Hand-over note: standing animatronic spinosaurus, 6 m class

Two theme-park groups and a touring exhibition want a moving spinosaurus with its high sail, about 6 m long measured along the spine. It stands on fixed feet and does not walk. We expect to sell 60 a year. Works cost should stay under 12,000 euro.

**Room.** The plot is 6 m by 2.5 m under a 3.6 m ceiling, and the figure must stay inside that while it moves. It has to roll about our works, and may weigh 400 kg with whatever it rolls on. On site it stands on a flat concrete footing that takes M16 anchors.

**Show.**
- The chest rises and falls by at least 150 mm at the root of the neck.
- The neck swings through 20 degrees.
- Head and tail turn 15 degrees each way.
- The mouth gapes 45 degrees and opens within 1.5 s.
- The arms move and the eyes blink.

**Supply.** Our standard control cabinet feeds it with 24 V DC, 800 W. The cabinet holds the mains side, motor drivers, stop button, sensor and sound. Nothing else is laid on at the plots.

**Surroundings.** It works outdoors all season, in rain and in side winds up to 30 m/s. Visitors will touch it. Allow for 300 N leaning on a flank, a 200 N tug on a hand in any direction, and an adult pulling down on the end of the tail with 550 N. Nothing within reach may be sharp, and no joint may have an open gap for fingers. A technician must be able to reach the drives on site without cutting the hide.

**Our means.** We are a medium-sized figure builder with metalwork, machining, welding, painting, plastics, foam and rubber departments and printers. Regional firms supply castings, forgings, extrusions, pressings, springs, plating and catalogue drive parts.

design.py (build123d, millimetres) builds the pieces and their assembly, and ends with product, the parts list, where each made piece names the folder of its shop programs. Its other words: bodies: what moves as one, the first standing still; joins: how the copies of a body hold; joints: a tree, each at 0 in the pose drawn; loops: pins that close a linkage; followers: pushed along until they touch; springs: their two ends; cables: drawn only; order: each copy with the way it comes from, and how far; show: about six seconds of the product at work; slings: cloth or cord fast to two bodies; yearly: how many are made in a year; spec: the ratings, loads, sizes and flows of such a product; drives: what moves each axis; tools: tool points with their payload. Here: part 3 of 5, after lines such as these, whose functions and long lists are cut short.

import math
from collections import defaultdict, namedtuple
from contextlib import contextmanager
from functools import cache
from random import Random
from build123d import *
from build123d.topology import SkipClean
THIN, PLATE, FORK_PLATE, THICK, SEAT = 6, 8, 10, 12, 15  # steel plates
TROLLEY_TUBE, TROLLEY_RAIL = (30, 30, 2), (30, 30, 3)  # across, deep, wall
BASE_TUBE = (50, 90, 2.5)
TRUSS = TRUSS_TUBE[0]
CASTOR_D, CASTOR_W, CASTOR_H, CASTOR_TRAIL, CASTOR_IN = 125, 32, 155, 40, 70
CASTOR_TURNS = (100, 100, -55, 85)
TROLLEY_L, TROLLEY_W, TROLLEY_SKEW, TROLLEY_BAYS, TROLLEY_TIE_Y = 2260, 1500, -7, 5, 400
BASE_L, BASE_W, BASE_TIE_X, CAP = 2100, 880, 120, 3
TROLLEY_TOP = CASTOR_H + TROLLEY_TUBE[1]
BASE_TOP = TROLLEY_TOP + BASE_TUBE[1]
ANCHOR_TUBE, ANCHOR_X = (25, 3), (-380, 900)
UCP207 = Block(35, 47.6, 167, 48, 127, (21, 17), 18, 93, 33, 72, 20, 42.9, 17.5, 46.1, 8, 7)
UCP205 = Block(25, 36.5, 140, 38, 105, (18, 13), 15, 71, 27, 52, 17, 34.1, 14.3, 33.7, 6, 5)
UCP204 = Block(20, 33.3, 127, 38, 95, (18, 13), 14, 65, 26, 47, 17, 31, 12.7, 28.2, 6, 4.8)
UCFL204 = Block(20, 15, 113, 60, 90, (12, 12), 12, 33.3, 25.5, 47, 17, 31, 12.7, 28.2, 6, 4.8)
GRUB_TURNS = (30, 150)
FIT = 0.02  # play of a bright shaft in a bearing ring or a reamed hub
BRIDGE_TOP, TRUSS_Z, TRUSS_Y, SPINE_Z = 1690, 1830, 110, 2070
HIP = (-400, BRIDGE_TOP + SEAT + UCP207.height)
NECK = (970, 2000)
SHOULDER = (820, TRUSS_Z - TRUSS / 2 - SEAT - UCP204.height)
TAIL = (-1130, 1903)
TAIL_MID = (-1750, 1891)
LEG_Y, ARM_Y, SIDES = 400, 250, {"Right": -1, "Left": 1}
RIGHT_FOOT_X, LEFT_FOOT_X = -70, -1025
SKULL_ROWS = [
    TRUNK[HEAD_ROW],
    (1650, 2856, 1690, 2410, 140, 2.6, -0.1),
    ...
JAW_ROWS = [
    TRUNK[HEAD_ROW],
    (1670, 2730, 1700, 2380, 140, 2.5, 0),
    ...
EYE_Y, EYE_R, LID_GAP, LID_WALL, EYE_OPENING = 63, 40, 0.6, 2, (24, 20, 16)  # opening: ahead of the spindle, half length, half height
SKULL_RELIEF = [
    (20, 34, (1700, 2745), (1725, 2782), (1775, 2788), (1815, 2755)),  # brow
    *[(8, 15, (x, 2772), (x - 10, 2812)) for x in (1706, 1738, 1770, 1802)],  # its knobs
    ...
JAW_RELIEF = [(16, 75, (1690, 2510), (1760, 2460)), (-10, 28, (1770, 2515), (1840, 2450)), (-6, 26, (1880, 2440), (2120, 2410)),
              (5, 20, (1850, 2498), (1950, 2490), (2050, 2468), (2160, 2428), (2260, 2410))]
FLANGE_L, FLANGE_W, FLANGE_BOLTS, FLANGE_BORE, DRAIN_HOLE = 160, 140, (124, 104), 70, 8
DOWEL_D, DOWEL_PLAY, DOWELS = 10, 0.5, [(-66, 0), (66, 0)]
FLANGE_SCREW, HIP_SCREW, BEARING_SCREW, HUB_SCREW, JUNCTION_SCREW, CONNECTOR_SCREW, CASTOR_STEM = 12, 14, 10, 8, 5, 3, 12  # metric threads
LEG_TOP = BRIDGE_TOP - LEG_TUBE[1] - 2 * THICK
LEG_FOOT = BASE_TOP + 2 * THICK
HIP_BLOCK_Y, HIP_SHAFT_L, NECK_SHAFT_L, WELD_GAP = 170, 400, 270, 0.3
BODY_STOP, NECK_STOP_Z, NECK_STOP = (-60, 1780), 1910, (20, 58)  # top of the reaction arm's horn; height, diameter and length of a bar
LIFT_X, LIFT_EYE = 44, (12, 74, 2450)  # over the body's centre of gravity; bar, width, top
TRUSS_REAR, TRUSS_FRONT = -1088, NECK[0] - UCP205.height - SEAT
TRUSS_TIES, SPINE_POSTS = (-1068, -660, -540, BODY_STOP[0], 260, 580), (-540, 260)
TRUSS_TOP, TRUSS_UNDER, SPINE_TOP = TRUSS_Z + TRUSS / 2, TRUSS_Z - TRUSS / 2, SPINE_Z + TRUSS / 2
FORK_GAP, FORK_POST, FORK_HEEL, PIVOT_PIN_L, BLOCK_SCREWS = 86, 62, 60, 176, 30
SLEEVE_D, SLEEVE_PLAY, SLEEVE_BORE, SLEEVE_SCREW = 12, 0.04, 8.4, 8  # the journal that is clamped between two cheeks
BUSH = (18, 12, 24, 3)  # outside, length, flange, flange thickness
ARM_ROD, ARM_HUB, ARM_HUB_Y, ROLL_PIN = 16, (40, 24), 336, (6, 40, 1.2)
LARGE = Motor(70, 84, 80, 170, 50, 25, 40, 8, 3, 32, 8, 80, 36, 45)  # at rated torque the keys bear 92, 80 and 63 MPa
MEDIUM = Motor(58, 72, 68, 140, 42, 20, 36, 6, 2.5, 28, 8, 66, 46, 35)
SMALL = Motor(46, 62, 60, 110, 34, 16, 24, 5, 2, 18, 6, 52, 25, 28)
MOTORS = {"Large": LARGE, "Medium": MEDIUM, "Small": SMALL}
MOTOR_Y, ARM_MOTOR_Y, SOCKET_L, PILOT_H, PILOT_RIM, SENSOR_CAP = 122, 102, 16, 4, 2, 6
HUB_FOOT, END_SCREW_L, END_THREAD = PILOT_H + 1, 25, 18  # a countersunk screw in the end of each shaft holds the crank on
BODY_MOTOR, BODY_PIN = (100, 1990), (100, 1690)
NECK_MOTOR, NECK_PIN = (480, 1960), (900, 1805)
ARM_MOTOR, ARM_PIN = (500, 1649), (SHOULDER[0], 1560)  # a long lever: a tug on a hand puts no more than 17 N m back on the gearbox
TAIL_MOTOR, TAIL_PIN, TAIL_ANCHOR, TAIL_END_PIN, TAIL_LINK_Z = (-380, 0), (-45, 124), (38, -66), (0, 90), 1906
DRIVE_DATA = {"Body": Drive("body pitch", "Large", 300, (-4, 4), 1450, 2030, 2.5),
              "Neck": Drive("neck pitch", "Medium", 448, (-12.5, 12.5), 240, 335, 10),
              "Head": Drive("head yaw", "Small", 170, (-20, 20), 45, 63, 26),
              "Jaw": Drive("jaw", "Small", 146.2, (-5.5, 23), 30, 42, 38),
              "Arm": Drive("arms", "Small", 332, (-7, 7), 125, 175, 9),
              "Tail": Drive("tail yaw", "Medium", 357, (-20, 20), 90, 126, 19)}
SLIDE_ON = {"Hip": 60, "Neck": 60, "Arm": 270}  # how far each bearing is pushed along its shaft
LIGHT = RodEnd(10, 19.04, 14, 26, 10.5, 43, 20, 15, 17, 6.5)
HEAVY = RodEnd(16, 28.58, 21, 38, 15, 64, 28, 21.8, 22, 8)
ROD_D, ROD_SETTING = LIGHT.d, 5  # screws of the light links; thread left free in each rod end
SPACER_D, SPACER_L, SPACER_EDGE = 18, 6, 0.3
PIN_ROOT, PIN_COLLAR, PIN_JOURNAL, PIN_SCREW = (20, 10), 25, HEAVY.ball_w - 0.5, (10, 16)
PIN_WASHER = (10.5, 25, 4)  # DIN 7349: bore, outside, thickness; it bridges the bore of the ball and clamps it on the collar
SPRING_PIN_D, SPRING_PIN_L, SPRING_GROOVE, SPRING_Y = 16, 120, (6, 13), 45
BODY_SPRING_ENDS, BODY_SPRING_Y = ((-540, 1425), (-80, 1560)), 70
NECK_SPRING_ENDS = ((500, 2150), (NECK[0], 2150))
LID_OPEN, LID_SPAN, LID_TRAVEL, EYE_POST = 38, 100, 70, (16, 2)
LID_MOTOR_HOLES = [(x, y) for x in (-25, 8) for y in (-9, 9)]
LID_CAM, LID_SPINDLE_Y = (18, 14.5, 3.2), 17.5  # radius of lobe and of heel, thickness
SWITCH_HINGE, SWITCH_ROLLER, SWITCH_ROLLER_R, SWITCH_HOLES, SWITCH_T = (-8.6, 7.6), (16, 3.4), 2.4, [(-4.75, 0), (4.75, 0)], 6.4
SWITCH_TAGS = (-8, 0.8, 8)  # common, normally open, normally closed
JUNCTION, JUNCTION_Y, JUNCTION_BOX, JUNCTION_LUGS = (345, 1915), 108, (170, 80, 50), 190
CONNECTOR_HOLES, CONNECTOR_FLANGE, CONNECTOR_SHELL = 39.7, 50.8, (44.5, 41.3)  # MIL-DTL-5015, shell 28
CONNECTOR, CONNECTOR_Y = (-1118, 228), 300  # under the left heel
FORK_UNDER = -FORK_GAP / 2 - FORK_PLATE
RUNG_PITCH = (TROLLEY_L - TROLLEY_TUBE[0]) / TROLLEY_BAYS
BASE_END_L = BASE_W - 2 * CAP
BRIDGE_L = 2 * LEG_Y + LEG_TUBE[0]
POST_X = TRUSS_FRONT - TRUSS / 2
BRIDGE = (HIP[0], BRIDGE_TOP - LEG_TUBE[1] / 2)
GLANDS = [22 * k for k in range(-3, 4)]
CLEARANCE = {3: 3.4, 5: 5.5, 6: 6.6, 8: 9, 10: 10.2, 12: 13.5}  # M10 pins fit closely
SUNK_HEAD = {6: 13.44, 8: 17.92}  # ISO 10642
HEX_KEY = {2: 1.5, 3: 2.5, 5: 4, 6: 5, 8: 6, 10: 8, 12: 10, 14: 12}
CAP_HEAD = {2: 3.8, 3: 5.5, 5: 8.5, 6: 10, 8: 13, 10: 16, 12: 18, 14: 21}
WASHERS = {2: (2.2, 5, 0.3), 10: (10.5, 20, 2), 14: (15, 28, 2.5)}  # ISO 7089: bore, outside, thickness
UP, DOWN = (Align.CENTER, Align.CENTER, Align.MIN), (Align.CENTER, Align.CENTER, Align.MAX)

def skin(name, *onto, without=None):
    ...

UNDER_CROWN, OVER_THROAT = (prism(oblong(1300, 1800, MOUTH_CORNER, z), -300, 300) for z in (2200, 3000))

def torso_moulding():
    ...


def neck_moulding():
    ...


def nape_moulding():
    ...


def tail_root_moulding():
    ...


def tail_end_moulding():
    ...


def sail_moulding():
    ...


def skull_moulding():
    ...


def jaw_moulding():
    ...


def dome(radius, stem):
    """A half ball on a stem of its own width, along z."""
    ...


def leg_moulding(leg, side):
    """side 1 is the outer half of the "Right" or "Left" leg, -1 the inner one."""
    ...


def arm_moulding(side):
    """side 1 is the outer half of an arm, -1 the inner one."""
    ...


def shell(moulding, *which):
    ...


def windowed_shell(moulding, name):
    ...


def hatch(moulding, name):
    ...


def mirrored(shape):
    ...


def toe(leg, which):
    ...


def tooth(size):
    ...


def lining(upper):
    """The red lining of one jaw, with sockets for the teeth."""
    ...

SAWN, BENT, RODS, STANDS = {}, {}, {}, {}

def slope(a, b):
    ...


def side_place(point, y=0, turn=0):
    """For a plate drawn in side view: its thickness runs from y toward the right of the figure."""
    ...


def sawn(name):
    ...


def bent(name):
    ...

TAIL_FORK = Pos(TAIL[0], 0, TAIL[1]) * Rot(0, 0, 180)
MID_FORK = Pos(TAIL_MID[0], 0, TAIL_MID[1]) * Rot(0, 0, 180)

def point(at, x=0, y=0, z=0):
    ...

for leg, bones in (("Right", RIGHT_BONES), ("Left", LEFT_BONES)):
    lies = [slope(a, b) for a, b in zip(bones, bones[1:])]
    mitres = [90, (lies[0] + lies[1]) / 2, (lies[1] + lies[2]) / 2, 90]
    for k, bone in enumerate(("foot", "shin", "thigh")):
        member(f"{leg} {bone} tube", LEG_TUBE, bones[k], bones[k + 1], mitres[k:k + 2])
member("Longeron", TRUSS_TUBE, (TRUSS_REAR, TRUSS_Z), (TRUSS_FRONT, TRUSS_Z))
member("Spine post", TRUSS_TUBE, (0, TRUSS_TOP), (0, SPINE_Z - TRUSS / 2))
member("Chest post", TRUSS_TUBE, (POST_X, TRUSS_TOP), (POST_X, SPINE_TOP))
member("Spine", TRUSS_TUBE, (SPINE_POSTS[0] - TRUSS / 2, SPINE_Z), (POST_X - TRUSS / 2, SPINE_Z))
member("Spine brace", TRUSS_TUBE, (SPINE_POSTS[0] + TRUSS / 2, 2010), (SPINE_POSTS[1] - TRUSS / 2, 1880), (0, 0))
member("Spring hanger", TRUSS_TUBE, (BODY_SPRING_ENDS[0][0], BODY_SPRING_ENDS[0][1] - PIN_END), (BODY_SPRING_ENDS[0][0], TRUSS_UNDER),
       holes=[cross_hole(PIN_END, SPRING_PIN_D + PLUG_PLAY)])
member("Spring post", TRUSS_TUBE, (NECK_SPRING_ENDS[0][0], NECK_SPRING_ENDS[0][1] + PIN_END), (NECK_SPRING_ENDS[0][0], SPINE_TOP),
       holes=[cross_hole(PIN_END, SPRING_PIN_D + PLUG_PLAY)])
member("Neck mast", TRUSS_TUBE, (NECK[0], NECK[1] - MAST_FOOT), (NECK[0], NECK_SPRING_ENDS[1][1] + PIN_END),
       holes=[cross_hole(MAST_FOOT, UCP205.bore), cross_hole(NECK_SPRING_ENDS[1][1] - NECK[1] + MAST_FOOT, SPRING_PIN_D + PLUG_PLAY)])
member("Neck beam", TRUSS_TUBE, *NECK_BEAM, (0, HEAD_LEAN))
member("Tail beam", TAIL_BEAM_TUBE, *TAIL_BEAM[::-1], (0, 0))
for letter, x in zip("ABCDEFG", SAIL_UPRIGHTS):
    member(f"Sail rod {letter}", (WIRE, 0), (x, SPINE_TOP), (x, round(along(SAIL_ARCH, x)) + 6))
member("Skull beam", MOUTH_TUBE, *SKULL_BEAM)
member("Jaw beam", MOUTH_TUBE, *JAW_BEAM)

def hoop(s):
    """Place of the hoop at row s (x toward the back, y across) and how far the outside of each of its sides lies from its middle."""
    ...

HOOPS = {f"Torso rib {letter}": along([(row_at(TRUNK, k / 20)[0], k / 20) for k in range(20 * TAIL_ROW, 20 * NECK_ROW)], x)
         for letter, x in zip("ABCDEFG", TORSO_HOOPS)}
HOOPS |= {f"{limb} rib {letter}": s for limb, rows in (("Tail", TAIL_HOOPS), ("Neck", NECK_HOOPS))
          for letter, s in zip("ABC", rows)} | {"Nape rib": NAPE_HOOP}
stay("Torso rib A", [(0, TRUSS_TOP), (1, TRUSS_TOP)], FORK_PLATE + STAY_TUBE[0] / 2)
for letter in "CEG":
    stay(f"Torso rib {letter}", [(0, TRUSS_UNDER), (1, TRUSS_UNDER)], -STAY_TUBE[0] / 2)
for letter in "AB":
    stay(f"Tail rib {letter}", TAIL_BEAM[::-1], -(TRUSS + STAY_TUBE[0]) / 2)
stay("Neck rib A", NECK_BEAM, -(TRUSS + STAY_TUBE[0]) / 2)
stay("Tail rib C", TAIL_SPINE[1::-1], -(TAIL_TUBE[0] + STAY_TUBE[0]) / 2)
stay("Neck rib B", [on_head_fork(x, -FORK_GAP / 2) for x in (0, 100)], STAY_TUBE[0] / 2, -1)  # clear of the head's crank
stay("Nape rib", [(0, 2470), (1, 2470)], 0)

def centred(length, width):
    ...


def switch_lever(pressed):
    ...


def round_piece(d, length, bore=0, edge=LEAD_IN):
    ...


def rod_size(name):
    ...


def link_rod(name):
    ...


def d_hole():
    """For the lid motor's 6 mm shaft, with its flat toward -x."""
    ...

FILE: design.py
def eyelid(side):
    """A lid on its spindle, which passes through the eye to the motor's D shaft. z points out of the head, x forward."""
    inner, hole = EYE_R + LID_GAP, d_hole()
    start = LID_OPEN if side < 0 else -LID_OPEN - LID_SPAN
    with BuildPart() as lid:
        with BuildSketch(Plane.XZ.rotated((0, 0, start))):
            Circle(inner + LID_WALL)
            Circle(inner, mode=Mode.SUBTRACT)
            with Locations((3, 0)):
                Rectangle(2 * EYE_R, 2 * EYE_R, align=Align.MIN, mode=Mode.INTERSECT)
        revolve(axis=Axis.Z, revolution_arc=LID_SPAN)
        with Locations((0, 0, LID_SPINDLE_Y - EYE_Y)):
            Cylinder(EYE_POST[0] / 2 - EYE_POST[1] - 0.2, EYE_Y - LID_SPINDLE_Y + inner + LID_WALL, align=UP)
        with BuildSketch(Plane.XY.offset(LID_SPINDLE_Y - EYE_Y)):
            add(hole)
        extrude(amount=12, mode=Mode.SUBTRACT)
    return lid.part


def make_right_eyelid():
    return eyelid(-1)


def make_left_eyelid():
    return eyelid(1)


# ================================================================ Bought parts
@cache
def cap_screw(d, length):
    with BuildPart() as screw:
        Cylinder(CAP_HEAD[d] / 2, d, align=UP)
        Cylinder(d / 2, length, align=DOWN)
        with BuildSketch(Plane.XY.offset(d)):
            RegularPolygon(HEX_KEY[d] / 2, 6, major_radius=False)
        extrude(amount=-d / 2, mode=Mode.SUBTRACT)
    return screw.part


@cache
def end_screw(d):
    with BuildPart() as screw:
        Cone(d / 2, SUNK_HEAD[d] / 2, (SUNK_HEAD[d] - d) / 2, align=DOWN)
        Cylinder(d / 2, END_SCREW_L, align=DOWN)
        with BuildSketch():
            RegularPolygon((HEX_KEY[d] - 1) / 2, 6, major_radius=False)
        extrude(amount=-d / 3, mode=Mode.SUBTRACT)
    return screw.part


@cache
def set_screw(d, length):
    with BuildPart() as screw:
        Cylinder(d / 2, length, align=DOWN)
        with BuildSketch():
            RegularPolygon(d / 4, 6, major_radius=False)
        extrude(amount=-d / 3, mode=Mode.SUBTRACT)
    return screw.part


@cache
def nut(d, flats, height):
    with BuildPart() as part:
        with BuildSketch():
            RegularPolygon(flats / 2, 6, major_radius=False)
            Circle(d / 2, mode=Mode.SUBTRACT)
        extrude(amount=height)
    return part.part


def make_jam_nut():
    return nut(ROD_D, 16, 5)


def make_heavy_jam_nut():
    return nut(HEAVY.d, 24, 8)


def make_lock_nut_m10():
    return nut(ROD_D, 16, 11.4)


def make_lock_nut_m8():
    return nut(SLEEVE_SCREW, 13, 9.2)


def make_nut_m2():
    return nut(2, 4, 1.6)


@cache
def washer(bore, outside, thickness):
    with BuildPart() as part:
        Cylinder(outside / 2, thickness, align=UP)
        Hole(bore / 2)
    return part.part


def make_roll_pin():
    d, length, wall = ROLL_PIN
    with BuildPart() as pin:
        Cylinder(d / 2, length, align=DOWN)
        chamfer(pin.edges().filter_by(GeomType.CIRCLE), 1.3, wall / 2)
        Hole(d / 2 - wall)
        Box(0.72, d, length, align=(Align.CENTER, Align.MAX, Align.MAX), mode=Mode.SUBTRACT)
    return pin.part


def make_dowel():
    return round_piece(DOWEL_D, 2 * THICK, edge=1)


def make_bush():
    with BuildPart() as bush:
        Cylinder(BUSH[2] / 2, BUSH[3], align=UP)
        Cylinder(BUSH[0] / 2 + 0.02, BUSH[1] - BUSH[3], align=DOWN)
        Cylinder(SLEEVE_D / 2, 2 * BUSH[1], mode=Mode.SUBTRACT)
    return bush.part


@cache
def rod_end(size):
    with BuildPart() as body:
        Cylinder(size.eye / 2, size.eye_w, rotation=(90, 0, 0))
        with Locations((0, 0, -size.height)):
            Cylinder(size.shank / 2, size.height - 0.43 * size.eye, align=UP)
        with BuildSketch(Plane.XY.offset(-size.height)):
            RegularPolygon(size.flats / 2, 6, major_radius=False)
        extrude(amount=size.hexagon)
        with Locations((0, 0, -size.height)):
            Cylinder(size.d / 2, size.depth, align=UP, mode=Mode.SUBTRACT)
        Sphere(size.ball / 2 + 0.03, rotation=(90, 0, 0), mode=Mode.SUBTRACT)
    return body.part


def make_rod_end():
    return rod_end(LIGHT)


def make_heavy_rod_end():
    return rod_end(HEAVY)


@cache
def rod_end_ball(size):
    with BuildPart() as ball:
        Sphere(size.ball / 2, rotation=(90, 0, 0))
        Box(size.eye, size.ball_w, size.eye, mode=Mode.INTERSECT)
        Cylinder(size.d / 2, size.ball_w, rotation=(90, 0, 0), mode=Mode.SUBTRACT)
    return ball.part


def make_rod_end_ball():
    return rod_end_ball(LIGHT)


def make_heavy_rod_end_ball():
    return rod_end_ball(HEAVY)


@cache
def pillow_block(b):
    """The housing stands on z = 0, and the shaft lies along y."""
    boss = b.top - b.height
    with BuildPart() as housing:
        with BuildSketch():
            RectangleRounded(b.length, b.width, 0.3 * b.width)
        extrude(amount=b.foot)
        fillet(housing.edges().group_by(Axis.Z)[-1], 2)
        with BuildSketch(Plane.XZ):
            with Locations((0, b.height)):
                Circle(boss)
            Polygon((-1.12 * boss, b.foot / 2), (1.12 * boss, b.foot / 2), (boss, b.height), (-boss, b.height), align=None)
        extrude(amount=b.body / 2, both=True)
        with Locations(Pos(0, 0, b.height) * Rot(0, 40, 0)):  # grease nipple
            Cylinder(3.5, boss + 3, align=UP)
            Cylinder(2.2, boss + 7, align=UP)
        with Locations((0, 0, b.height)):
            Sphere(b.seat / 2 + 0.2, mode=Mode.SUBTRACT)
        with Locations((0, b.body / 2, b.height)):  # filling slots
            Box(b.race + 0.6, b.body, b.seat + 0.4, mode=Mode.SUBTRACT)
        Box(1.7 * boss, b.width - 14, 0.6 * b.foot, mode=Mode.SUBTRACT)
        with BuildSketch():
            with GridLocations(b.bolts, 0, 2, 1):
                SlotOverall(*b.slot)
        extrude(amount=b.foot, mode=Mode.SUBTRACT)
    return housing.part


@cache
def make_flange_bearing():
    """The housing stands on z = 0, and the shaft is the z axis."""
    b = UCFL204
    with BuildPart() as housing:
        with BuildSketch():
            Circle(b.width / 2)
            with GridLocations(b.bolts, 0, 2, 1):
                Circle((b.length - b.bolts) / 2)
            make_hull()
        extrude(amount=b.foot)
        fillet(housing.edges().group_by(Axis.Z)[-1], 1.5)
        with Locations((0, 0, b.foot)):
            Cone(b.width / 2 - 2, 0.46 * b.width, b.body - b.foot, align=UP)
        with Locations(Pos(0, 0, (b.foot + b.body) / 2 + 1) * Rot(0, 0, -50) * Rot(0, 90, 0)):  # grease nipple
            Cylinder(3.5, b.width / 2 + 4, align=UP)
            Cylinder(2.2, b.width / 2 + 8, align=UP)
        with Locations((0, 0, b.height)):
            Sphere(b.seat / 2 + 0.05, mode=Mode.SUBTRACT)
        Box(b.seat + 0.1, b.race + 0.6, b.height, align=UP, mode=Mode.SUBTRACT)  # filling slots
        Cylinder(0.43 * b.width, 0.7 * b.foot, mode=Mode.SUBTRACT)
        with GridLocations(b.bolts, 0, 2, 1):
            Hole(b.slot[1] / 2)
    return housing.part


@cache
def outer_ring(b):
    with BuildPart() as part:
        Sphere(b.seat / 2)
        Cylinder(b.seat, b.race, mode=Mode.INTERSECT)
        Cylinder(b.rim / 2 + 0.05, b.race, mode=Mode.SUBTRACT)
        with Locations((0, 0, -b.race / 2), (0, 0, b.race / 2)):  # down to the seals
            Cylinder(0.2 * b.rim + 0.3 * b.seat, 2.4, mode=Mode.SUBTRACT)
    return part.part


def grub_places(b):
    """On the axis of the inner ring, with z toward each of its grub screws."""
    return [Pos(0, 0, b.ring - b.end) * Rot(0, 0, turn) * Rot(0, 90, 0) for turn in GRUB_TURNS]


@cache
def inner_ring(b):
    with BuildPart() as part:
        Cylinder(b.rim / 2, b.ring, align=UP)
        chamfer(part.edges().filter_by(GeomType.CIRCLE), 0.6)
        Hole((b.bore + FIT) / 2)
        with Locations(*grub_places(b)):
            Cylinder(b.grub / 2, b.rim, align=UP, mode=Mode.SUBTRACT)
    return part.part


@cache
def gearmotor(motor):
    """A brushed motor on a worm gearbox. The mounting face is z = 0, the motor lies toward -x and ends in a keyed socket."""
    axis = Plane((0, -motor.offset, -motor.depth / 2), x_dir=(0, 1, 0), z_dir=(-1, 0, 0))
    with BuildPart() as case:
        Cylinder(motor.radius, motor.depth, align=DOWN)
        chamfer(case.edges().sort_by(Axis.Z)[0], 5)
        Cylinder(motor.hub / 2 + PILOT_RIM, PILOT_H, align=UP)  # pilot
        Cylinder(motor.radius / 2, motor.depth + SENSOR_CAP, align=DOWN)  # cap of the park switch on the worm wheel
        with Locations(axis):
            Cylinder(0.28 * motor.can, 1.7 * motor.radius)  # worm housing
        with Locations(axis.offset(0.7 * motor.radius)):
            Cylinder(motor.can / 2, motor.can_l + 0.3 * motor.radius, align=UP)
        with Locations(axis.offset(motor.radius + motor.can_l)):
            Box(22, 14, SOCKET_L, align=UP)
        Cylinder(motor.shaft / 2 + 0.03, 2 * (motor.depth - 10), mode=Mode.SUBTRACT)
        with GridLocations(motor.holes, motor.holes, 2, 2):
            Cylinder(motor.screw / 2, 2 * motor.screw, align=DOWN, mode=Mode.SUBTRACT)
    return case.part


def output_shaft(motor):
    with BuildPart() as shaft:
        with Locations((0, 0, motor.shaft_l)):
            Cylinder((motor.shaft - FIT) / 2, motor.shaft_l + motor.depth - 10.2, align=DOWN)
        chamfer(shaft.edges().sort_by(Axis.Z)[-1], 0.5)
        with Locations((0, 0, motor.shaft_l - 1)):
            Box(motor.shaft / 2 + motor.key_h, motor.key - FIT, motor.key_l, align=(Align.MIN, Align.CENTER, Align.MAX))  # its key
        with Locations((0, 0, motor.shaft_l)):
            Hole(motor.screw / 2, END_THREAD)
    return shaft.part


def make_lid_gearmotor():
    with BuildPart() as case:
        with Locations((-8.5, 0, 0)):
            Box(46, 32, 25, align=DOWN)
        fillet(case.edges().filter_by(Axis.Z), 3)
        Cylinder(5, 0.8, align=UP)
        with Locations(Plane((-31.5, 0, -12.5), z_dir=(-1, 0, 0))):
            Cylinder(12.2, 31, align=UP)
            Box(10, 6, 39, align=UP)
        Cylinder(3.05, 60, mode=Mode.SUBTRACT)
        with Locations(*LID_MOTOR_HOLES):
            Cylinder(1.5, 5, align=DOWN, mode=Mode.SUBTRACT)
    return case.part


def make_lid_gearmotor_shaft():
    with BuildPart() as shaft:
        with Locations((0, 0, -12.5)):
            Cylinder(3, 53)
        with Locations((5.5, 0, 8.5), (5.5, 0, -33.5)):
            Box(6, 6, 11, mode=Mode.SUBTRACT)
    return shaft.part


def make_limit_switch():
    """Case and solder tags; the lever lies toward +y."""
    with BuildPart() as case:
        with Locations((0, 2.2)):
            Box(19.8, 10.2, SWITCH_T, align=UP)
        chamfer(case.edges().filter_by(Axis.Z), 0.4)
        with Locations(*SWITCH_HOLES):
            Hole(2.35 / 2)
        with Locations(switch_lever(0)):
            Cylinder(0.65, 3.8, mode=Mode.SUBTRACT)
        with Locations(*[(x, -6.1, SWITCH_T / 2) for x in SWITCH_TAGS]):
            Box(0.5, 6.4, 3.2)
    return case.part


def make_limit_switch_lever():
    reach, rise = SWITCH_ROLLER
    with BuildPart() as blade:
        with Locations(switch_lever(0)):
            Cylinder(0.6, 3.6)
            Box(reach, 0.3, 3.6, align=(Align.MIN, Align.CENTER, Align.CENTER))
            with Locations(*[(reach, rise / 2 + 0.3, z) for z in (-1.65, 1.65)]):
                Box(2, rise + 0.9, 0.3)
            with Locations(SWITCH_ROLLER):
                Cylinder(SWITCH_ROLLER_R, 3)
    return blade.part


def make_eye():
    ball = dome(EYE_R, 2)
    with BuildPart() as eye:
        add(ball)
        Cylinder(EYE_POST[0] / 2 + 0.1, 3 * EYE_R, mode=Mode.SUBTRACT)
    return eye.part


def make_junction_box():
    length, width, height = JUNCTION_BOX
    with BuildPart() as box:
        Box(length, width, height, align=UP)
        fillet(box.edges().filter_by(Axis.Z), 6)
        Box(JUNCTION_LUGS + 14, 16, 4, align=UP)
        with GridLocations(JUNCTION_LUGS, 0, 2, 1):
            Cylinder(CLEARANCE[JUNCTION_SCREW] / 2, 8, mode=Mode.SUBTRACT)
        with BuildSketch(Plane.XZ.offset(-width / 2)):
            with Locations(*[(x, height / 2) for x in GLANDS]):
                RegularPolygon(9, 6)
        extrude(amount=-SOCKET_L)
        with BuildSketch(Plane.YZ.offset(length / 2)):
            with Locations((-24, height / 2 + 5)):
                RegularPolygon(14, 6)
        extrude(amount=SOCKET_L, both=True)
    return box.part


def make_connector():
    with BuildPart() as socket_:
        with BuildSketch():
            RectangleRounded(CONNECTOR_FLANGE, CONNECTOR_FLANGE, 4)
            with GridLocations(CONNECTOR_HOLES, CONNECTOR_HOLES, 2, 2):
                Circle(CLEARANCE[CONNECTOR_SCREW] / 2, mode=Mode.SUBTRACT)
        extrude(amount=3)
        Cylinder(CONNECTOR_SHELL[0] / 2, 18, align=UP)
        Cylinder(CONNECTOR_SHELL[1] / 2, THIN - 0.5, align=DOWN)
        with BuildSketch(Plane.XY.offset(8)):
            Circle(19.5)
            with Locations((0, 19)):
                Rectangle(3, 4, mode=Mode.SUBTRACT)  # key
        extrude(amount=10, mode=Mode.SUBTRACT)
    return socket_.part


CASTOR_AXLE = Pos(CASTOR_TRAIL, 0, CASTOR_D / 2 - CASTOR_H) * Rot(90, 0, 0)


def make_castor_head():
    with BuildPart() as head:
        Cylinder(25, 5, align=DOWN)
        Cylinder(6, 9.9, align=DOWN)
        with Locations((0, 0, -7.9)):
            Cylinder(8.5, 2, align=DOWN)
        Cylinder(CASTOR_STEM / 2, 25, align=UP)
    return head.part


def make_castor_fork():
    axle = CASTOR_AXLE.position
    with BuildPart() as fork:
        with BuildSketch(Plane.XZ):
            Polygon((-17.5, -5.2), (axle.X - 9, axle.Z - 5), (axle.X + 10, axle.Z + 3), (17.5, -5.2), align=None)
            with Locations((axle.X, axle.Z)):
                Circle(10.5)
        extrude(amount=CASTOR_W / 2 + 4.5, both=True)
        with Locations(CASTOR_AXLE):
            Cylinder(7, CASTOR_W + 15)
        Box(400, CASTOR_W + 4, 400, mode=Mode.SUBTRACT)
        with BuildSketch(Plane.XY.offset(-5.2)):
            Circle(25)
            Rectangle(35, CASTOR_W + 9)
            Circle(6.1, mode=Mode.SUBTRACT)
        extrude(amount=-2.5)
        with Locations(CASTOR_AXLE):
            Cylinder(4, CASTOR_W + 4)
    return fork.part


def make_castor_wheel():
    with BuildPart() as wheel:
        with Locations(CASTOR_AXLE):
            Cylinder(CASTOR_D / 2, CASTOR_W)
            fillet(wheel.edges().filter_by(GeomType.CIRCLE), 6)
            Cylinder(46, CASTOR_W, mode=Mode.SUBTRACT)
            Cylinder(46, CASTOR_W / 2)
            Cylinder(9, CASTOR_W + 3.6)
            Cylinder(4.1, 2 * CASTOR_W, mode=Mode.SUBTRACT)
    return wheel.part


# ================================================================ Pieces of the families above
def make_right_leg_inner_shell():
    return mirrored(shell(leg_moulding, "Right", -1))


def make_left_leg_inner_shell():
    return shell(leg_moulding, "Left", -1)


def make_right_tail_end_shell():
    return mirrored(shell(tail_end_moulding))


def make_left_tail_end_shell():
    return shell(tail_end_moulding)


def make_right_tail_shell():
    return mirrored(shell(tail_root_moulding))


def make_right_jaw_shell():
    return mirrored(shell(jaw_moulding))


def make_left_jaw_shell():
    return shell(jaw_moulding)


def make_right_skull_shell():
    return mirrored(shell(skull_moulding))


def make_left_skull_shell():
    return windowed_shell(skull_moulding, "eye")


def make_right_nape_shell():
    return mirrored(shell(nape_moulding))


def make_left_nape_shell():
    return shell(nape_moulding)


def make_right_neck_shell():
    return mirrored(shell(neck_moulding))


def make_right_torso_shell():
    return mirrored(shell(torso_moulding))


def make_right_sail_shell():
    return mirrored(shell(sail_moulding))


def make_left_sail_shell():
    return shell(sail_moulding)


def make_right_leg_outer_shell():
    return mirrored(shell(leg_moulding, "Right", 1))


def make_right_arm_inner_shell():
    return mirrored(shell(arm_moulding, -1))


def make_right_arm_outer_shell():
    return mirrored(shell(arm_moulding, 1))


def make_left_leg_outer_shell():
    return shell(leg_moulding, "Left", 1)


def make_left_arm_inner_shell():
    return shell(arm_moulding, -1)


def make_left_arm_outer_shell():
    return shell(arm_moulding, 1)


def make_left_tail_shell():
    return windowed_shell(tail_root_moulding, "tail")


def make_left_neck_shell():
    return windowed_shell(neck_moulding, "neck")


def make_left_torso_shell():
    return windowed_shell(torso_moulding, "flank")


def make_flank_hatch():
    return hatch(torso_moulding, "flank")


def make_neck_hatch():
    return hatch(neck_moulding, "neck")


def make_tail_hatch():
    return hatch(tail_root_moulding, "tail")


def make_eye_hatch():
    return hatch(skull_moulding, "eye")


def make_tail_end_skin():
    return skin("tail end")


def make_tail_skin():
    return skin("tail")


def make_neck_skin():
    return skin("neck")


def make_nape_skin():
    return skin("nape")


def make_crown_skin():
    return skin("head", SKULL_ROWS, SKULL_RELIEF, without=UNDER_CROWN)


def make_throat_skin():
    return skin("head", JAW_ROWS, JAW_RELIEF, without=OVER_THROAT)


def make_right_middle_toe():
    return toe("Right", "middle")


def make_right_inner_toe():
    return toe("Right", "inner")


def make_right_outer_toe():
    return toe("Right", "outer")


def make_left_middle_toe():
    return toe("Left", "middle")


def make_left_inner_toe():
    return toe("Left", "inner")


def make_left_outer_toe():
    return toe("Left", "outer")


def make_gum():
    return lining(False)


def make_palate():
    return lining(True)


def make_tooth():
    return tooth("Tooth")


def make_long_tooth():
    return tooth("Long tooth")


def make_short_tooth():
    return tooth("Short tooth")


def make_trolley_rail():
    return sawn("Trolley rail")


def make_trolley_rung():
    return sawn("Trolley rung")


def make_trolley_tie():
    return sawn("Trolley tie")


def make_base_rear():
    return sawn("Base rear")


def make_base_rail():
    return sawn("Base rail")


def make_anchor_sleeve():
    return sawn("Anchor sleeve")


def make_base_tie():
    return sawn("Base tie")


def make_base_front():
    return sawn("Base front")


def make_right_foot_tube():
    return sawn("Right foot tube")


def make_right_shin_tube():
    return sawn("Right shin tube")


def make_right_thigh_tube():
    return sawn("Right thigh tube")


def make_left_foot_tube():
    return sawn("Left foot tube")


def make_left_shin_tube():
    return sawn("Left shin tube")


def make_left_thigh_tube():
    return sawn("Left thigh tube")


def make_longeron():
    return sawn("Longeron")


def make_truss_tie():
    return sawn("Truss tie")


def make_chest_post():
    return sawn("Chest post")


def make_neck_stop():
    return sawn("Neck stop")


def make_spine_post():
    return sawn("Spine post")


def make_spine_brace():
    return sawn("Spine brace")


def make_spine():
    return sawn("Spine")


def make_spring_hanger():
    return sawn("Spring hanger")


def make_spring_post():
    return sawn("Spring post")


def make_fork_post():
    return sawn("Fork post")


def make_pelvis_bridge():
    return sawn("Pelvis bridge")


def make_neck_mast():
    return sawn("Neck mast")


def make_neck_beam():
    return sawn("Neck beam")


def make_fork_heel():
    return sawn("Fork heel")


def make_nape_stay():
    return sawn("Nape stay")


def make_jaw_beam():
    return sawn("Jaw beam")


def make_skull_beam():
    return sawn("Skull beam")


def make_eye_post():
    return sawn("Eye post")


def make_tail_beam():
    return sawn("Tail beam")


def make_tail_stay_c():
    return sawn("Tail stay C")


def make_sail_rod_a():
    return sawn("Sail rod A")


def make_sail_rod_b():
    return sawn("Sail rod B")


def make_sail_rod_c():
    return sawn("Sail rod C")


def make_sail_rod_d():
    return sawn("Sail rod D")


def make_sail_rod_e():
    return sawn("Sail rod E")


def make_sail_rod_f():
    return sawn("Sail rod F")


def make_sail_rod_g():
    return sawn("Sail rod G")


def make_torso_stay_a():
    return sawn("Torso stay A")


def make_torso_stay_c():
    return sawn("Torso stay C")


def make_torso_stay_e():
    return sawn("Torso stay E")


def make_torso_stay_g():
    return sawn("Torso stay G")


def make_neck_stay_a():
    return sawn("Neck stay A")


def make_tail_stay_a():
    return sawn("Tail stay A")


def make_neck_stay_b():
    return sawn("Neck stay B")


def make_tail_stay_b():
    return sawn("Tail stay B")


def make_nape_rib():
    return bent("Nape rib")


def make_tail_spine():
    return bent("Tail spine")


def make_tail_rib_c():
    return bent("Tail rib C")


def make_sail_arch():
    return bent("Sail arch")


def make_lifting_eye():
    return bent("Lifting eye")


def make_right_flank_stringer():
    return bent("Right flank stringer")


def make_torso_rib_a():
    return bent("Torso rib A")


def make_torso_rib_b():
    return bent("Torso rib B")


def make_torso_rib_c():
    return bent("Torso rib C")


def make_torso_rib_d():
    return bent("Torso rib D")


def make_torso_rib_e():
    return bent("Torso rib E")


def make_torso_rib_f():
    return bent("Torso rib F")


def make_torso_rib_g():
    return bent("Torso rib G")


def make_right_loin_stringer():
    return bent("Right loin stringer")


def make_right_back_stringer():
    return bent("Right back stringer")


def make_right_belly_stringer():
    return bent("Right belly stringer")


def make_left_flank_stringer():
    return bent("Left flank stringer")


def make_left_loin_stringer():
    return bent("Left loin stringer")


def make_left_back_stringer():
    return bent("Left back stringer")


def make_left_belly_stringer():
    return bent("Left belly stringer")


def make_neck_rib_a():
    return bent("Neck rib A")


def make_tail_rib_a():
    return bent("Tail rib A")


def make_neck_rib_b():
    return bent("Neck rib B")


def make_tail_rib_b():
    return bent("Tail rib B")


def make_right_arm_bone():
    return bent("Right arm bone")


def make_left_arm_bone():
    return bent("Left arm bone")


def make_body_rod():
    return link_rod("Body rod")


def make_arm_rod():
    return link_rod("Arm rod")


def make_neck_rod():
    return link_rod("Neck rod")


def make_jaw_rod():
    return link_rod("Jaw rod")


def make_skull_rod():
    return link_rod("Skull rod")


def make_head_rod():
    return link_rod("Head rod")


def make_tail_rod():
    return link_rod("Tail rod")


def make_tail_end_rod():
    return link_rod("Tail end rod")


def make_screw_m3x8():
    return cap_screw(3, 8)


def make_screw_m12x25():
    return cap_screw(12, 25)


def make_hip_grub_screw():
    return set_screw(UCP207.grub, UCP207.grub)


def make_hip_bearing():
    return pillow_block(UCP207)


def make_hip_outer_ring():
    return outer_ring(UCP207)


def make_hip_inner_ring():
    return inner_ring(UCP207)


def make_washer_m14():
    return washer(*WASHERS[14])


def make_screw_m14x35():
    return cap_screw(14, 35)


def make_body_gearmotor():
    return gearmotor(LARGE)


def make_body_gearmotor_shaft():
    return output_shaft(LARGE)


def make_screw_m8x20():
    return cap_screw(8, 20)


def make_end_screw_m8x25():
    return end_screw(8)


def make_screw_m10x30():
    return cap_screw(10, 30)

def make_screw_m10x16():
    return cap_screw(10, 16)


def make_screw_m5x10():
    return cap_screw(5, 10)


def make_arm_grub_screw():
    return set_screw(UCP204.grub, UCP204.grub)


def make_arm_bearing():
    return pillow_block(UCP204)


def make_arm_outer_ring():
    return outer_ring(UCP204)


def make_arm_inner_ring():
    return inner_ring(UCP204)


def make_washer_m10():
    return washer(*WASHERS[10])


def make_thick_washer():
    return washer(*PIN_WASHER)


def make_arm_gearmotor():
    return gearmotor(SMALL)


def make_arm_gearmotor_shaft():
    return output_shaft(SMALL)


def make_screw_m6x16():
    return cap_screw(6, 16)


def make_end_screw_m6x25():
    return end_screw(6)


def make_neck_grub_screw():
    return set_screw(UCP205.grub, UCP205.grub)


def make_neck_bearing():
    return pillow_block(UCP205)


def make_neck_outer_ring():
    return outer_ring(UCP205)


def make_neck_inner_ring():
    return inner_ring(UCP205)


def make_neck_gearmotor():
    return gearmotor(MEDIUM)


def make_neck_gearmotor_shaft():
    return output_shaft(MEDIUM)


def make_flange_grub_screw():
    return set_screw(UCFL204.grub, UCFL204.grub)


def make_flange_outer_ring():
    return outer_ring(UCFL204)


def make_flange_inner_ring():
    return inner_ring(UCFL204)


def make_screw_m10x25():
    return cap_screw(10, 25)


def make_jaw_gearmotor():
    return gearmotor(SMALL)


def make_jaw_gearmotor_shaft():
    return output_shaft(SMALL)


def make_screw_m8x65():
    return cap_screw(8, 65)


def make_washer_m2():
    return washer(*WASHERS[2])


def make_screw_m2x16():
    return cap_screw(2, 16)


def make_screw_m3x16():
    return cap_screw(3, 16)


def make_screw_m10x40():
    return cap_screw(10, 40)


def make_screw_m10x45():
    return cap_screw(10, 45)


def make_set_screw_m8x10():
    return set_screw(8, 10)


def make_head_gearmotor():
    return gearmotor(SMALL)


def make_head_gearmotor_shaft():
    return output_shaft(SMALL)


def make_tail_gearmotor():
    return gearmotor(MEDIUM)


def make_tail_gearmotor_shaft():
    return output_shaft(MEDIUM)


# ================================================================ Putting it together
# Each copy is entered once, in the order of assembly: its place, the body that it moves with, its way in and what it is joined to.
PLACES, BODIES, JOINS, STEPS = defaultdict(list), defaultdict(list), [], [[]]
JOINTS, LOOPS, FOLLOWERS, DRIVES, SPRINGS, SLINGS, SOCKETS = [], [], [], [], [], [], {}
AHEAD, LEFT, ABOVE = Vector(1, 0, 0), Vector(0, 1, 0), Vector(0, 0, 1)
CROSSWISE, OVER = Rot(0, 0, 90), Rot(180, 0, 0)


def xyz(vector):
    return [round(v, 4) for v in Vector(vector)]


def aim(at, x=0, y=0, z=0):
    return point(at, x, y, z) - at.position


def facing(spot_, y, side):
    """At a point of the side view, with y up and z toward the left (1) or right (-1)."""
    return Pos(spot_[0], y, spot_[1]) * Rot(0, 0, 90 + 90 * side) * Rot(90, 0, 0)


def place(piece, body, at, **joins):
    PLACES[piece].append(at)
    copy = f"{piece}-{len(PLACES[piece])}"
    BODIES[body].append(copy)
    for kind, others in joins.items():
        JOINS.extend([copy, other, kind] for other in ([others] if isinstance(others, str) else others))
    return copy


def put(copies, *moves):
    """One step of assembly. The moves lead from the copies' place outward."""
    way = {"path": [xyz(move) for move in moves]} if moves[1:] else {"from": xyz(moves[0].normalized()), "travel": round(moves[0].length)} if moves else {}
    STEPS[-1].append({"put": copies, **way})


def fit(piece, body, at, *moves, **joins):
    put([copy := place(piece, body, at, **joins)], *moves)
    return copy


@contextmanager
def group(name, *moves):
    """What is built aside, and then put in as one."""
    STEPS.append([])
    yield
    steps = STEPS.pop()
    STEPS[-1].append({"group": name, "steps": steps})
    put([f"@{name}"], *moves)


def hinge(name, on, moves, at, travel=None, **words):
    """A joint about the z axis of at."""
    JOINTS.append({"name": name, "type": "hinge", "on": on, "moves": moves, "at": xyz(at.position), "axis": xyz(aim(at, z=1)),
                   **({"range": list(travel)} if travel else {}), **words})


def screws(d, length, body, at, spots=((0, 0),)):
    put([place(f"Screw M{d}x{length}", body, at * Pos(*p)) for p in spots], aim(at, z=length + 5))


def washered_screws(d, length, body, at, spots):
    put([place(f"Washer M{d}", body, at * Pos(*p)) for p in spots], aim(at, z=10))
    screws(d, length, body, at * Pos(0, 0, WASHERS[d][2]), spots)


def grub(d, length, body, at, radius):
    """A set screw that comes in along the z axis of at, and bears on a shaft through its origin."""
    fit(f"Set screw M{d}x{length}", body, at * Pos(0, 0, radius + length), aim(at, z=length + 6))


def bearing(name, block, fixed, turning, foot, middle, travel):
    """It comes with its two grub screws in it, which are tightened once the housing is screwed down."""
    collar = middle * Pos(0, 0, -block.short)
    grubs = [place(f"{name} grub screw", turning, collar * at * Pos(0, 0, block.bore / 2 + block.grub)) for at in grub_places(block)]
    put([place(f"{name} bearing", fixed, foot), place(f"{name} outer ring", fixed, middle), place(f"{name} inner ring", turning, collar), *grubs],
        aim(middle, z=travel))


def pillow_blocks(name, block, screw, fixed, turning, places):
    """Slides two bearings onto the ends of a shaft, and returns the step that screws them down."""
    feet = [at * Pos(0, -block.height) * Rot(-90, 0, 0) for at in places]
    for foot, at in zip(feet, places):
        bearing(name, block, fixed, turning, foot, at, SLIDE_ON[name])

    def screw_down():
        for foot in feet:
            washered_screws(*screw, fixed, foot * Pos(0, 0, block.foot), [(side * block.bolts / 2, 0) for side in (-1, 1)])

    return screw_down


def fork(at, body, lower):
    """Welds the post and the upper plate of a fork onto its lower plate."""
    post = fit("Fork post", body, at * Pos(-FORK_POST, 0, -FORK_GAP / 2) * Rot(0, -90, 0), aim(at, z=100), weld=lower)
    fit("Fork plate", body, at * Pos(0, 0, FORK_GAP / 2), aim(at, z=50), weld=post)
    return post


def fork_bearings(at, fixed, turning):
    """Screws two flange bearings to a fork, and returns the step that pins the pivot block in between them."""
    for end in (at, at * OVER):
        back = end * Pos(0, 0, -FORK_UNDER) * Rot(0, 0, 90)
        bearing("Flange", UCFL204, fixed, turning, back, back * Pos(0, 0, UCFL204.height), 60)
        washered_screws(BEARING_SCREW, 25, fixed, back * Pos(0, 0, UCFL204.foot), [(side * UCFL204.bolts / 2, 0) for side in (-1, 1)])

    def pin_in():
        fit("Pivot pin", turning, at * Pos(0, 0, -PIVOT_PIN_L / 2), aim(at, z=-PIVOT_PIN_L))
        for side in (-1, 1):
            grub(HUB_SCREW, 10, turning, at * Pos(0, 0, side * BLOCK_SCREWS) * Rot(90, 0, 0), UCFL204.bore / 2)

    return pin_in


def rod_pin(body, at, lever_):
    fit("Rod pin", body, at, aim(at, z=15), weld=lever_)


def link(name, *ends, way=None):
    """A rod between two pins. An end is its body, the level of the crank's face at the pin, and, on a thin cheek that takes a nut, how many spacers."""
    body, out, size = f"{name.lower()} rod", aim(ends[0][1], z=1), rod_size(f"{name} rod")
    jam_nut, eye_piece = ("Heavy jam nut", "Heavy rod end") if size is HEAVY else ("Jam nut", "Rod end")
    centres = [at * Pos(0, 0, SPACER_L + size.ball_w / 2) for _, at, _ in ends]
    balls = [at.position for at in centres]
    span = (balls[1] - balls[0]).length
    length = RODS[f"{name} rod"] = round(span - 2 * (size.height - size.depth + ROD_SETTING))
    eyes = [Plane(a, x_dir=out.cross(a - b), z_dir=a - b).location for a, b in (balls, balls[::-1])]
    if size is LIGHT:
        for lever_body, at, spacers in ends:
            for k in reversed(range(spacers or 1)):
                fit("Spacer", lever_body, at * Pos(0, 0, -k * SPACER_L), out * 15)
    with group(body, *(way or [out * 60])):
        fit(f"{name} rod", body, eyes[0] * Pos(0, 0, -(span + length) / 2))
        for eye, (lever_body, _, _) in zip(eyes, ends):
            fit(jam_nut, body, eye * Pos(0, 0, -size.height) * OVER, aim(eye, z=size.depth + ROD_SETTING))
            put([place(eye_piece, body, eye), place(f"{eye_piece} ball", lever_body, eye)], aim(eye, z=size.depth + ROD_SETTING))
    for lever_body, at, spacers in ends:
        top = at * Pos(0, 0, SPACER_L + size.ball_w)
        if size is HEAVY:
            fit("Thick washer", lever_body, top, out * 10)
            screws(*PIN_SCREW, lever_body, top * Pos(0, 0, PIN_WASHER[2]))
            continue
        if spacers:
            fit("Lock nut M10", lever_body, at * Pos(0, 0, -THIN - (spacers - 1) * SPACER_L) * OVER, AHEAD * 300)
        screws(ROD_D, (30, 40, 45)[spacers], lever_body, top)
    hinge(f"{body} end", ends[0][0], body, centres[0])
    LOOPS.append({"between": [body, ends[1][0]], "at": xyz(balls[1]), "axis": xyz(out)})


def crank_face(motor):
    """How far the outer face of a crank lies from the mounting face of its motor."""
    return motor.shaft_l + THICK


def gear_drive(name, on, at, pin, thickness=PLATE, way=()):
    """Screws a gearmotor to its plate and keys the crank on, turned so that its rod reaches pin. Returns the crank's end of the rod."""
    drive = DRIVE_DATA[name]
    motor, body = MOTORS[drive.size], f"{name.lower()} crank"
    target = point(at.inverse(), *pin.position)
    far = math.hypot(target.X, target.Y)
    spread = math.acos((motor.throw ** 2 + far ** 2 - drive.rod ** 2) / (2 * motor.throw * far))
    turn = slope((0, 0), (target.X, target.Y)) + math.degrees(spread)
    shaft = at * Rot(0, 0, turn + 180)
    unit = [place(f"{name} gearmotor", on, at), place(f"{name} gearmotor shaft", body, shaft)]
    put(unit, aim(at, z=-motor.shaft_l - 5), *way)
    screws(motor.screw, 2 * motor.screw + 4, on, at * Pos(0, 0, thickness), centred(motor.holes, motor.holes))
    throw = shaft * Pos(-motor.throw, 0, crank_face(motor))
    with group(body, aim(at, z=motor.shaft_l)):
        hub = fit(f"{drive.size} crank hub", body, shaft * Pos(0, 0, HUB_FOOT))
        web = fit(f"{drive.size} crank", body, shaft * Pos(0, 0, motor.shaft_l), aim(at, z=20), weld=hub)
        if motor is not SMALL:
            rod_pin(body, throw, web)
    fit(f"End screw M{motor.screw}x{END_SCREW_L}", body, shaft * Pos(0, 0, crank_face(motor)), aim(at, z=END_SCREW_L + 5))
    hinge(body, on, body, at)
    DRIVES.append({"joint": drive.joint, "by": unit, "rated": drive.rated, "peak": drive.peak, "speed": drive.speed})
    SOCKETS[name] = at * Pos(-motor.radius - motor.can_l - SOCKET_L, -motor.offset, -motor.depth / 2)
    return body, throw, 0


def springs(name, spring, y, ends, bodies):
    """Two tension springs, hooked into the grooves of two pins."""
    for side in (-1, 1):
        a, b = (Vector(x, y + side * SPRING_Y, z) for x, z in ends)
        half = (b - a).normalized() * spring.fitted / 2
        start, end = (a + b) / 2 - half, (a + b) / 2 + half
        copy = fit(name, bodies[0], Plane(start, x_dir=LEFT.cross(half), z_dir=half).location, LEFT * side * 40)
        SPRINGS.append({"copy": copy, "from": [bodies[0], xyz(start)], "to": [bodies[1], xyz(end)]})


def spring_pin(body, end, y, holder):
    fit("Spring pin", body, side_place(end, y + SPRING_PIN_L / 2), LEFT * SPRING_PIN_L, weld=holder)


def rib_place(name, side):
    return hoop(HOOPS[name])[0] * Rot(90 - 90 * side, 0, 0)


def weld_hoop(name, body, carrier, move):
    bar = fit(stay_name := name.replace("rib", "stay"), body, STANDS[stay_name], move, weld=carrier)
    right = fit(name, body, rib_place(name, -1), LEFT * -300, weld=bar)
    fit(name, body, rib_place(name, 1), LEFT * 300, weld=[bar, right])


def copies_on(side, *names):
    return [f"{name}-{1 if side < 0 else 2}" for name in names]


def clothe(name, body, carriers):
    """Glues two foam halves to the frame and to each other."""
    right = fit(f"Right {name} shell", body, Location(), LEFT * -600, glue=carriers(-1))
    return [right, fit(f"Left {name} shell", body, Location(), LEFT * 600, glue=[right, *carriers(1)])]


def build_trolley():
    level = Rot(0, 0, TROLLEY_SKEW) * Pos(0, 0, TROLLEY_TOP - TROLLEY_TUBE[1] / 2)
    tube = TROLLEY_TUBE[0]
    rail_y, rung_x = (TROLLEY_W - tube) / 2, [(k - TROLLEY_BAYS / 2) * RUNG_PITCH for k in range(TROLLEY_BAYS + 1)]
    rails = {-1: fit("Trolley rail", "frame", level * Pos(-TROLLEY_L / 2, -rail_y))}
    rungs = [fit("Trolley rung", "frame", level * Pos(x, tube - TROLLEY_W / 2) * CROSSWISE, ABOVE * 50, weld=rails[-1]) for x in rung_x]
    rails[1] = fit("Trolley rail", "frame", level * Pos(-TROLLEY_L / 2, rail_y), ABOVE * 50, weld=rungs)
    for k, x in enumerate(rung_x[:-1]):
        put([place("Trolley tie", "frame", level * Pos(x + tube / 2, side * TROLLEY_TIE_Y), weld=rungs[k:k + 2]) for side in (-1, 1)], ABOVE * 50)
    corners = [(level * Pos(end * (TROLLEY_L / 2 - CASTOR_IN), side * rail_y, -TROLLEY_TUBE[1] / 2), rails[side]) for end in (-1, 1) for side in (-1, 1)]
    put([place("Castor bush", "frame", at, weld=rail) for at, rail in corners], ABOVE * 50)
    for k, ((corner, _), turn) in enumerate(zip(corners, CASTOR_TURNS), 1):
        at = corner * Rot(0, 0, turn)
        put([place("Castor head", "frame", at), place("Castor fork", f"castor {k}", at), place("Castor wheel", f"wheel {k}", at)], ABOVE * -40)
        hinge(f"castor {k}", "frame", f"castor {k}", at)
        hinge(f"wheel {k}", f"castor {k}", f"wheel {k}", at * CASTOR_AXLE)
    return rungs


def dowelled_flange(at, *to):
    """The lower flange of a pair: its two dowels set the upper one before the screws go in."""
    lower = fit("Tapped flange", "frame", at, ABOVE * 30, weld=to)
    put([place("Dowel", "frame", at * Pos(*p), press=lower) for p in DOWELS], ABOVE * 30)


def build_base(rungs):
    tube, z = BASE_TUBE[0], BASE_TOP - BASE_TUBE[1] / 2
    end_x, pad = (BASE_L - tube) / 2, side_place(CONNECTOR, CONNECTOR_Y)
    with group("base", ABOVE * 300):
        rear = fit("Base rear", "frame", Pos(-end_x, -BASE_END_L / 2, z) * CROSSWISE)
        rails = [fit("Base rail", "frame", Pos(tube - BASE_L / 2, side * (BASE_W - tube) / 2, z), ABOVE * 100, weld=rear, rests=rungs[1:-1])
                 for side in (-1, 1)]
        fit("Base tie", "frame", Pos(BASE_TIE_X, tube - BASE_W / 2, z) * CROSSWISE, ABOVE * 100, weld=rails)
        front = fit("Base front", "frame", Pos(end_x, -BASE_END_L / 2, z) * CROSSWISE, ABOVE * 100, weld=rails)
        for side in (-1, 1):
            put([place("Base cap", "frame", facing((x, z), side * BASE_END_L / 2, side), weld=end) for x, end in ((-end_x, rear), (end_x, front))],
                LEFT * side * 80)
        put([place("Anchor sleeve", "frame", Pos(x, side * (BASE_W - tube) / 2, BASE_TOP) * Rot(0, 90, 0), weld=rail)
             for side, rail in zip((-1, 1), rails) for x in ANCHOR_X], ABOVE * 100)
        dowelled_flange(Pos(RIGHT_FOOT_X, -LEG_Y, BASE_TOP), rails[0])
        dowelled_flange(Pos(LEFT_FOOT_X, LEG_Y, BASE_TOP), rails[1], rear)
        fit("Connector pad", "frame", pad, AHEAD * -30, weld=rear)
    fit("Connector", "frame", pad * Pos(0, 0, THIN), LEFT * -30)
    screws(CONNECTOR_SCREW, 8, "frame", pad * Pos(0, 0, THIN + 3), centred(CONNECTOR_HOLES, CONNECTOR_HOLES))


def build_leg(hand, side, foot):
    with group(f"{hand.lower()} leg frame", ABOVE * 100):
        last = fit("Flange", "frame", Pos(foot, side * LEG_Y, BASE_TOP + THICK))
        for bone in ("foot", "shin", "thigh"):
            last = fit(name := f"{hand} {bone} tube", "frame", Pos(0, side * LEG_Y) * STANDS[name], ABOVE * 100, weld=last)
        dowelled_flange(Pos(HIP[0], side * LEG_Y, LEG_TOP), last)
    screws(FLANGE_SCREW, 25, "frame", Pos(foot, side * LEG_Y, LEG_FOOT), centred(*FLANGE_BOLTS))
    fit(f"{hand} leg inner shell", "frame", Location(), LEFT * side * -300, glue=[f"{hand} foot tube-1", f"{hand} shin tube-1"])


def weld(name, at, move, *to):
    return fit(name, "torso", at * STANDS.get(name, Location()), move, weld=to)


BODY_PIN_AT = side_place(BODY_PIN, MOTOR_Y - crank_face(LARGE))
TAIL_END_PINS = TAIL_FORK * Pos(*TAIL_ANCHOR, TAIL_LINK_Z - TAIL[1]), MID_FORK * Pos(*TAIL_END_PIN, TAIL_LINK_Z - TAIL_MID[1])


def weld_torso():
    def tie(x, z, *to):
        return fit("Truss tie", "torso", Pos(x, TRUSS / 2 - TRUSS_Y, z) * CROSSWISE, ABOVE * 50, weld=to)

    rails = {-1: fit("Longeron", "torso", Pos(0, -TRUSS_Y) * STANDS["Longeron"])}
    ties = {x: tie(x, TRUSS_Z, rails[-1]) for x in TRUSS_TIES}
    rails[1] = weld("Longeron", Pos(0, TRUSS_Y), ABOVE * 50, *ties.values())
    chest = {side: weld("Chest post", Pos(0, side * TRUSS_Y), ABOVE * 50, rail) for side, rail in rails.items()}
    weld("Neck stop", Pos(POST_X - (TRUSS + NECK_STOP[0]) / 2, -TRUSS_Y - TRUSS / 2, NECK_STOP_Z) * CROSSWISE, AHEAD * -30, chest[-1])
    yoke = tie(POST_X, SPINE_Z, *chest.values())
    posts = [weld("Spine post", Pos(x, 0), ABOVE * 50, ties[x]) for x in SPINE_POSTS]
    weld("Spine brace", Pos(), ABOVE * 250, *posts)
    spine = weld("Spine", Pos(), ABOVE * 50, yoke, *posts)
    weld("Lifting eye", Pos(LIFT_X, 0, SPINE_TOP), ABOVE * 50, spine)
    cheeks = [weld("Hip plate", facing(HIP, side * (TRUSS_Y + TRUSS / 2), side), LEFT * side * 30, rail) for side, rail in rails.items()]
    weld("Hip shaft", side_place(HIP, HIP_SHAFT_L / 2), LEFT * HIP_SHAFT_L, *cheeks)
    for side, rail in rails.items():
        weld("Neck seat", Pos(TRUSS_FRONT, side * TRUSS_Y, NECK[1]) * Rot(0, 90, 0), AHEAD * 30, chest[side])
        weld("Arm seat", Pos(SHOULDER[0], side * TRUSS_Y, TRUSS_UNDER - SEAT), ABOVE * -30, rail)
    spring_pin("torso", BODY_SPRING_ENDS[0], BODY_SPRING_Y, weld("Spring hanger", Pos(0, BODY_SPRING_Y), ABOVE * -100, ties[BODY_SPRING_ENDS[0][0]]))
    spring_pin("torso", NECK_SPRING_ENDS[0], 0, weld("Spring post", Pos(), ABOVE * 50, spine))
    foot = weld("Body motor foot", Pos(BODY_MOTOR[0], TRUSS_Y, TRUSS_TOP), ABOVE * 50, rails[1])
    weld("Body motor plate", side_place(BODY_MOTOR, MOTOR_Y), LEFT * 50, foot)
    weld("Neck motor plate", side_place(NECK_MOTOR, PLATE - MOTOR_Y), LEFT * -50, rails[-1])
    weld("Arm motor plate", side_place(ARM_MOTOR, ARM_MOTOR_Y, 180), LEFT * 50, rails[1])
    weld("Junction plate", side_place(JUNCTION, JUNCTION_Y), LEFT * 50, rails[1])
    floor = weld("Tail motor plate", TAIL_FORK * Pos(0, 0, FORK_UNDER), ABOVE * 50, *(ties[x] for x in TRUSS_TIES[:2]))
    anchor = weld("Tail anchor", TAIL_FORK * Pos(0, 0, TAIL_LINK_Z - THICK - TAIL[1]), LEFT * 100, fork(TAIL_FORK, "torso", floor))
    rod_pin("torso", TAIL_END_PINS[0], anchor)


def weld_pelvis():
    """It is laid loose under the truss, and the rib cage is closed round it."""
    with group("pelvis", ABOVE * -60):
        bridge = fit("Pelvis bridge", "frame", Pos(HIP[0], -BRIDGE_L / 2, BRIDGE[1]) * CROSSWISE)
        arm = fit("Reaction arm", "frame", side_place(BRIDGE, MOTOR_Y - LARGE.shaft_l), LEFT * 400, weld=bridge)
        rod_pin("frame", BODY_PIN_AT, arm)
        spring_pin("frame", BODY_SPRING_ENDS[1], BODY_SPRING_Y, arm)
        for side in (-1, 1):
            fit("Hip seat", "frame", Pos(HIP[0], side * HIP_BLOCK_Y, BRIDGE_TOP), ABOVE * 30, weld=bridge)
            fit("Flange", "frame", Pos(HIP[0], side * LEG_Y, LEG_TOP + THICK), ABOVE * -30, weld=bridge)
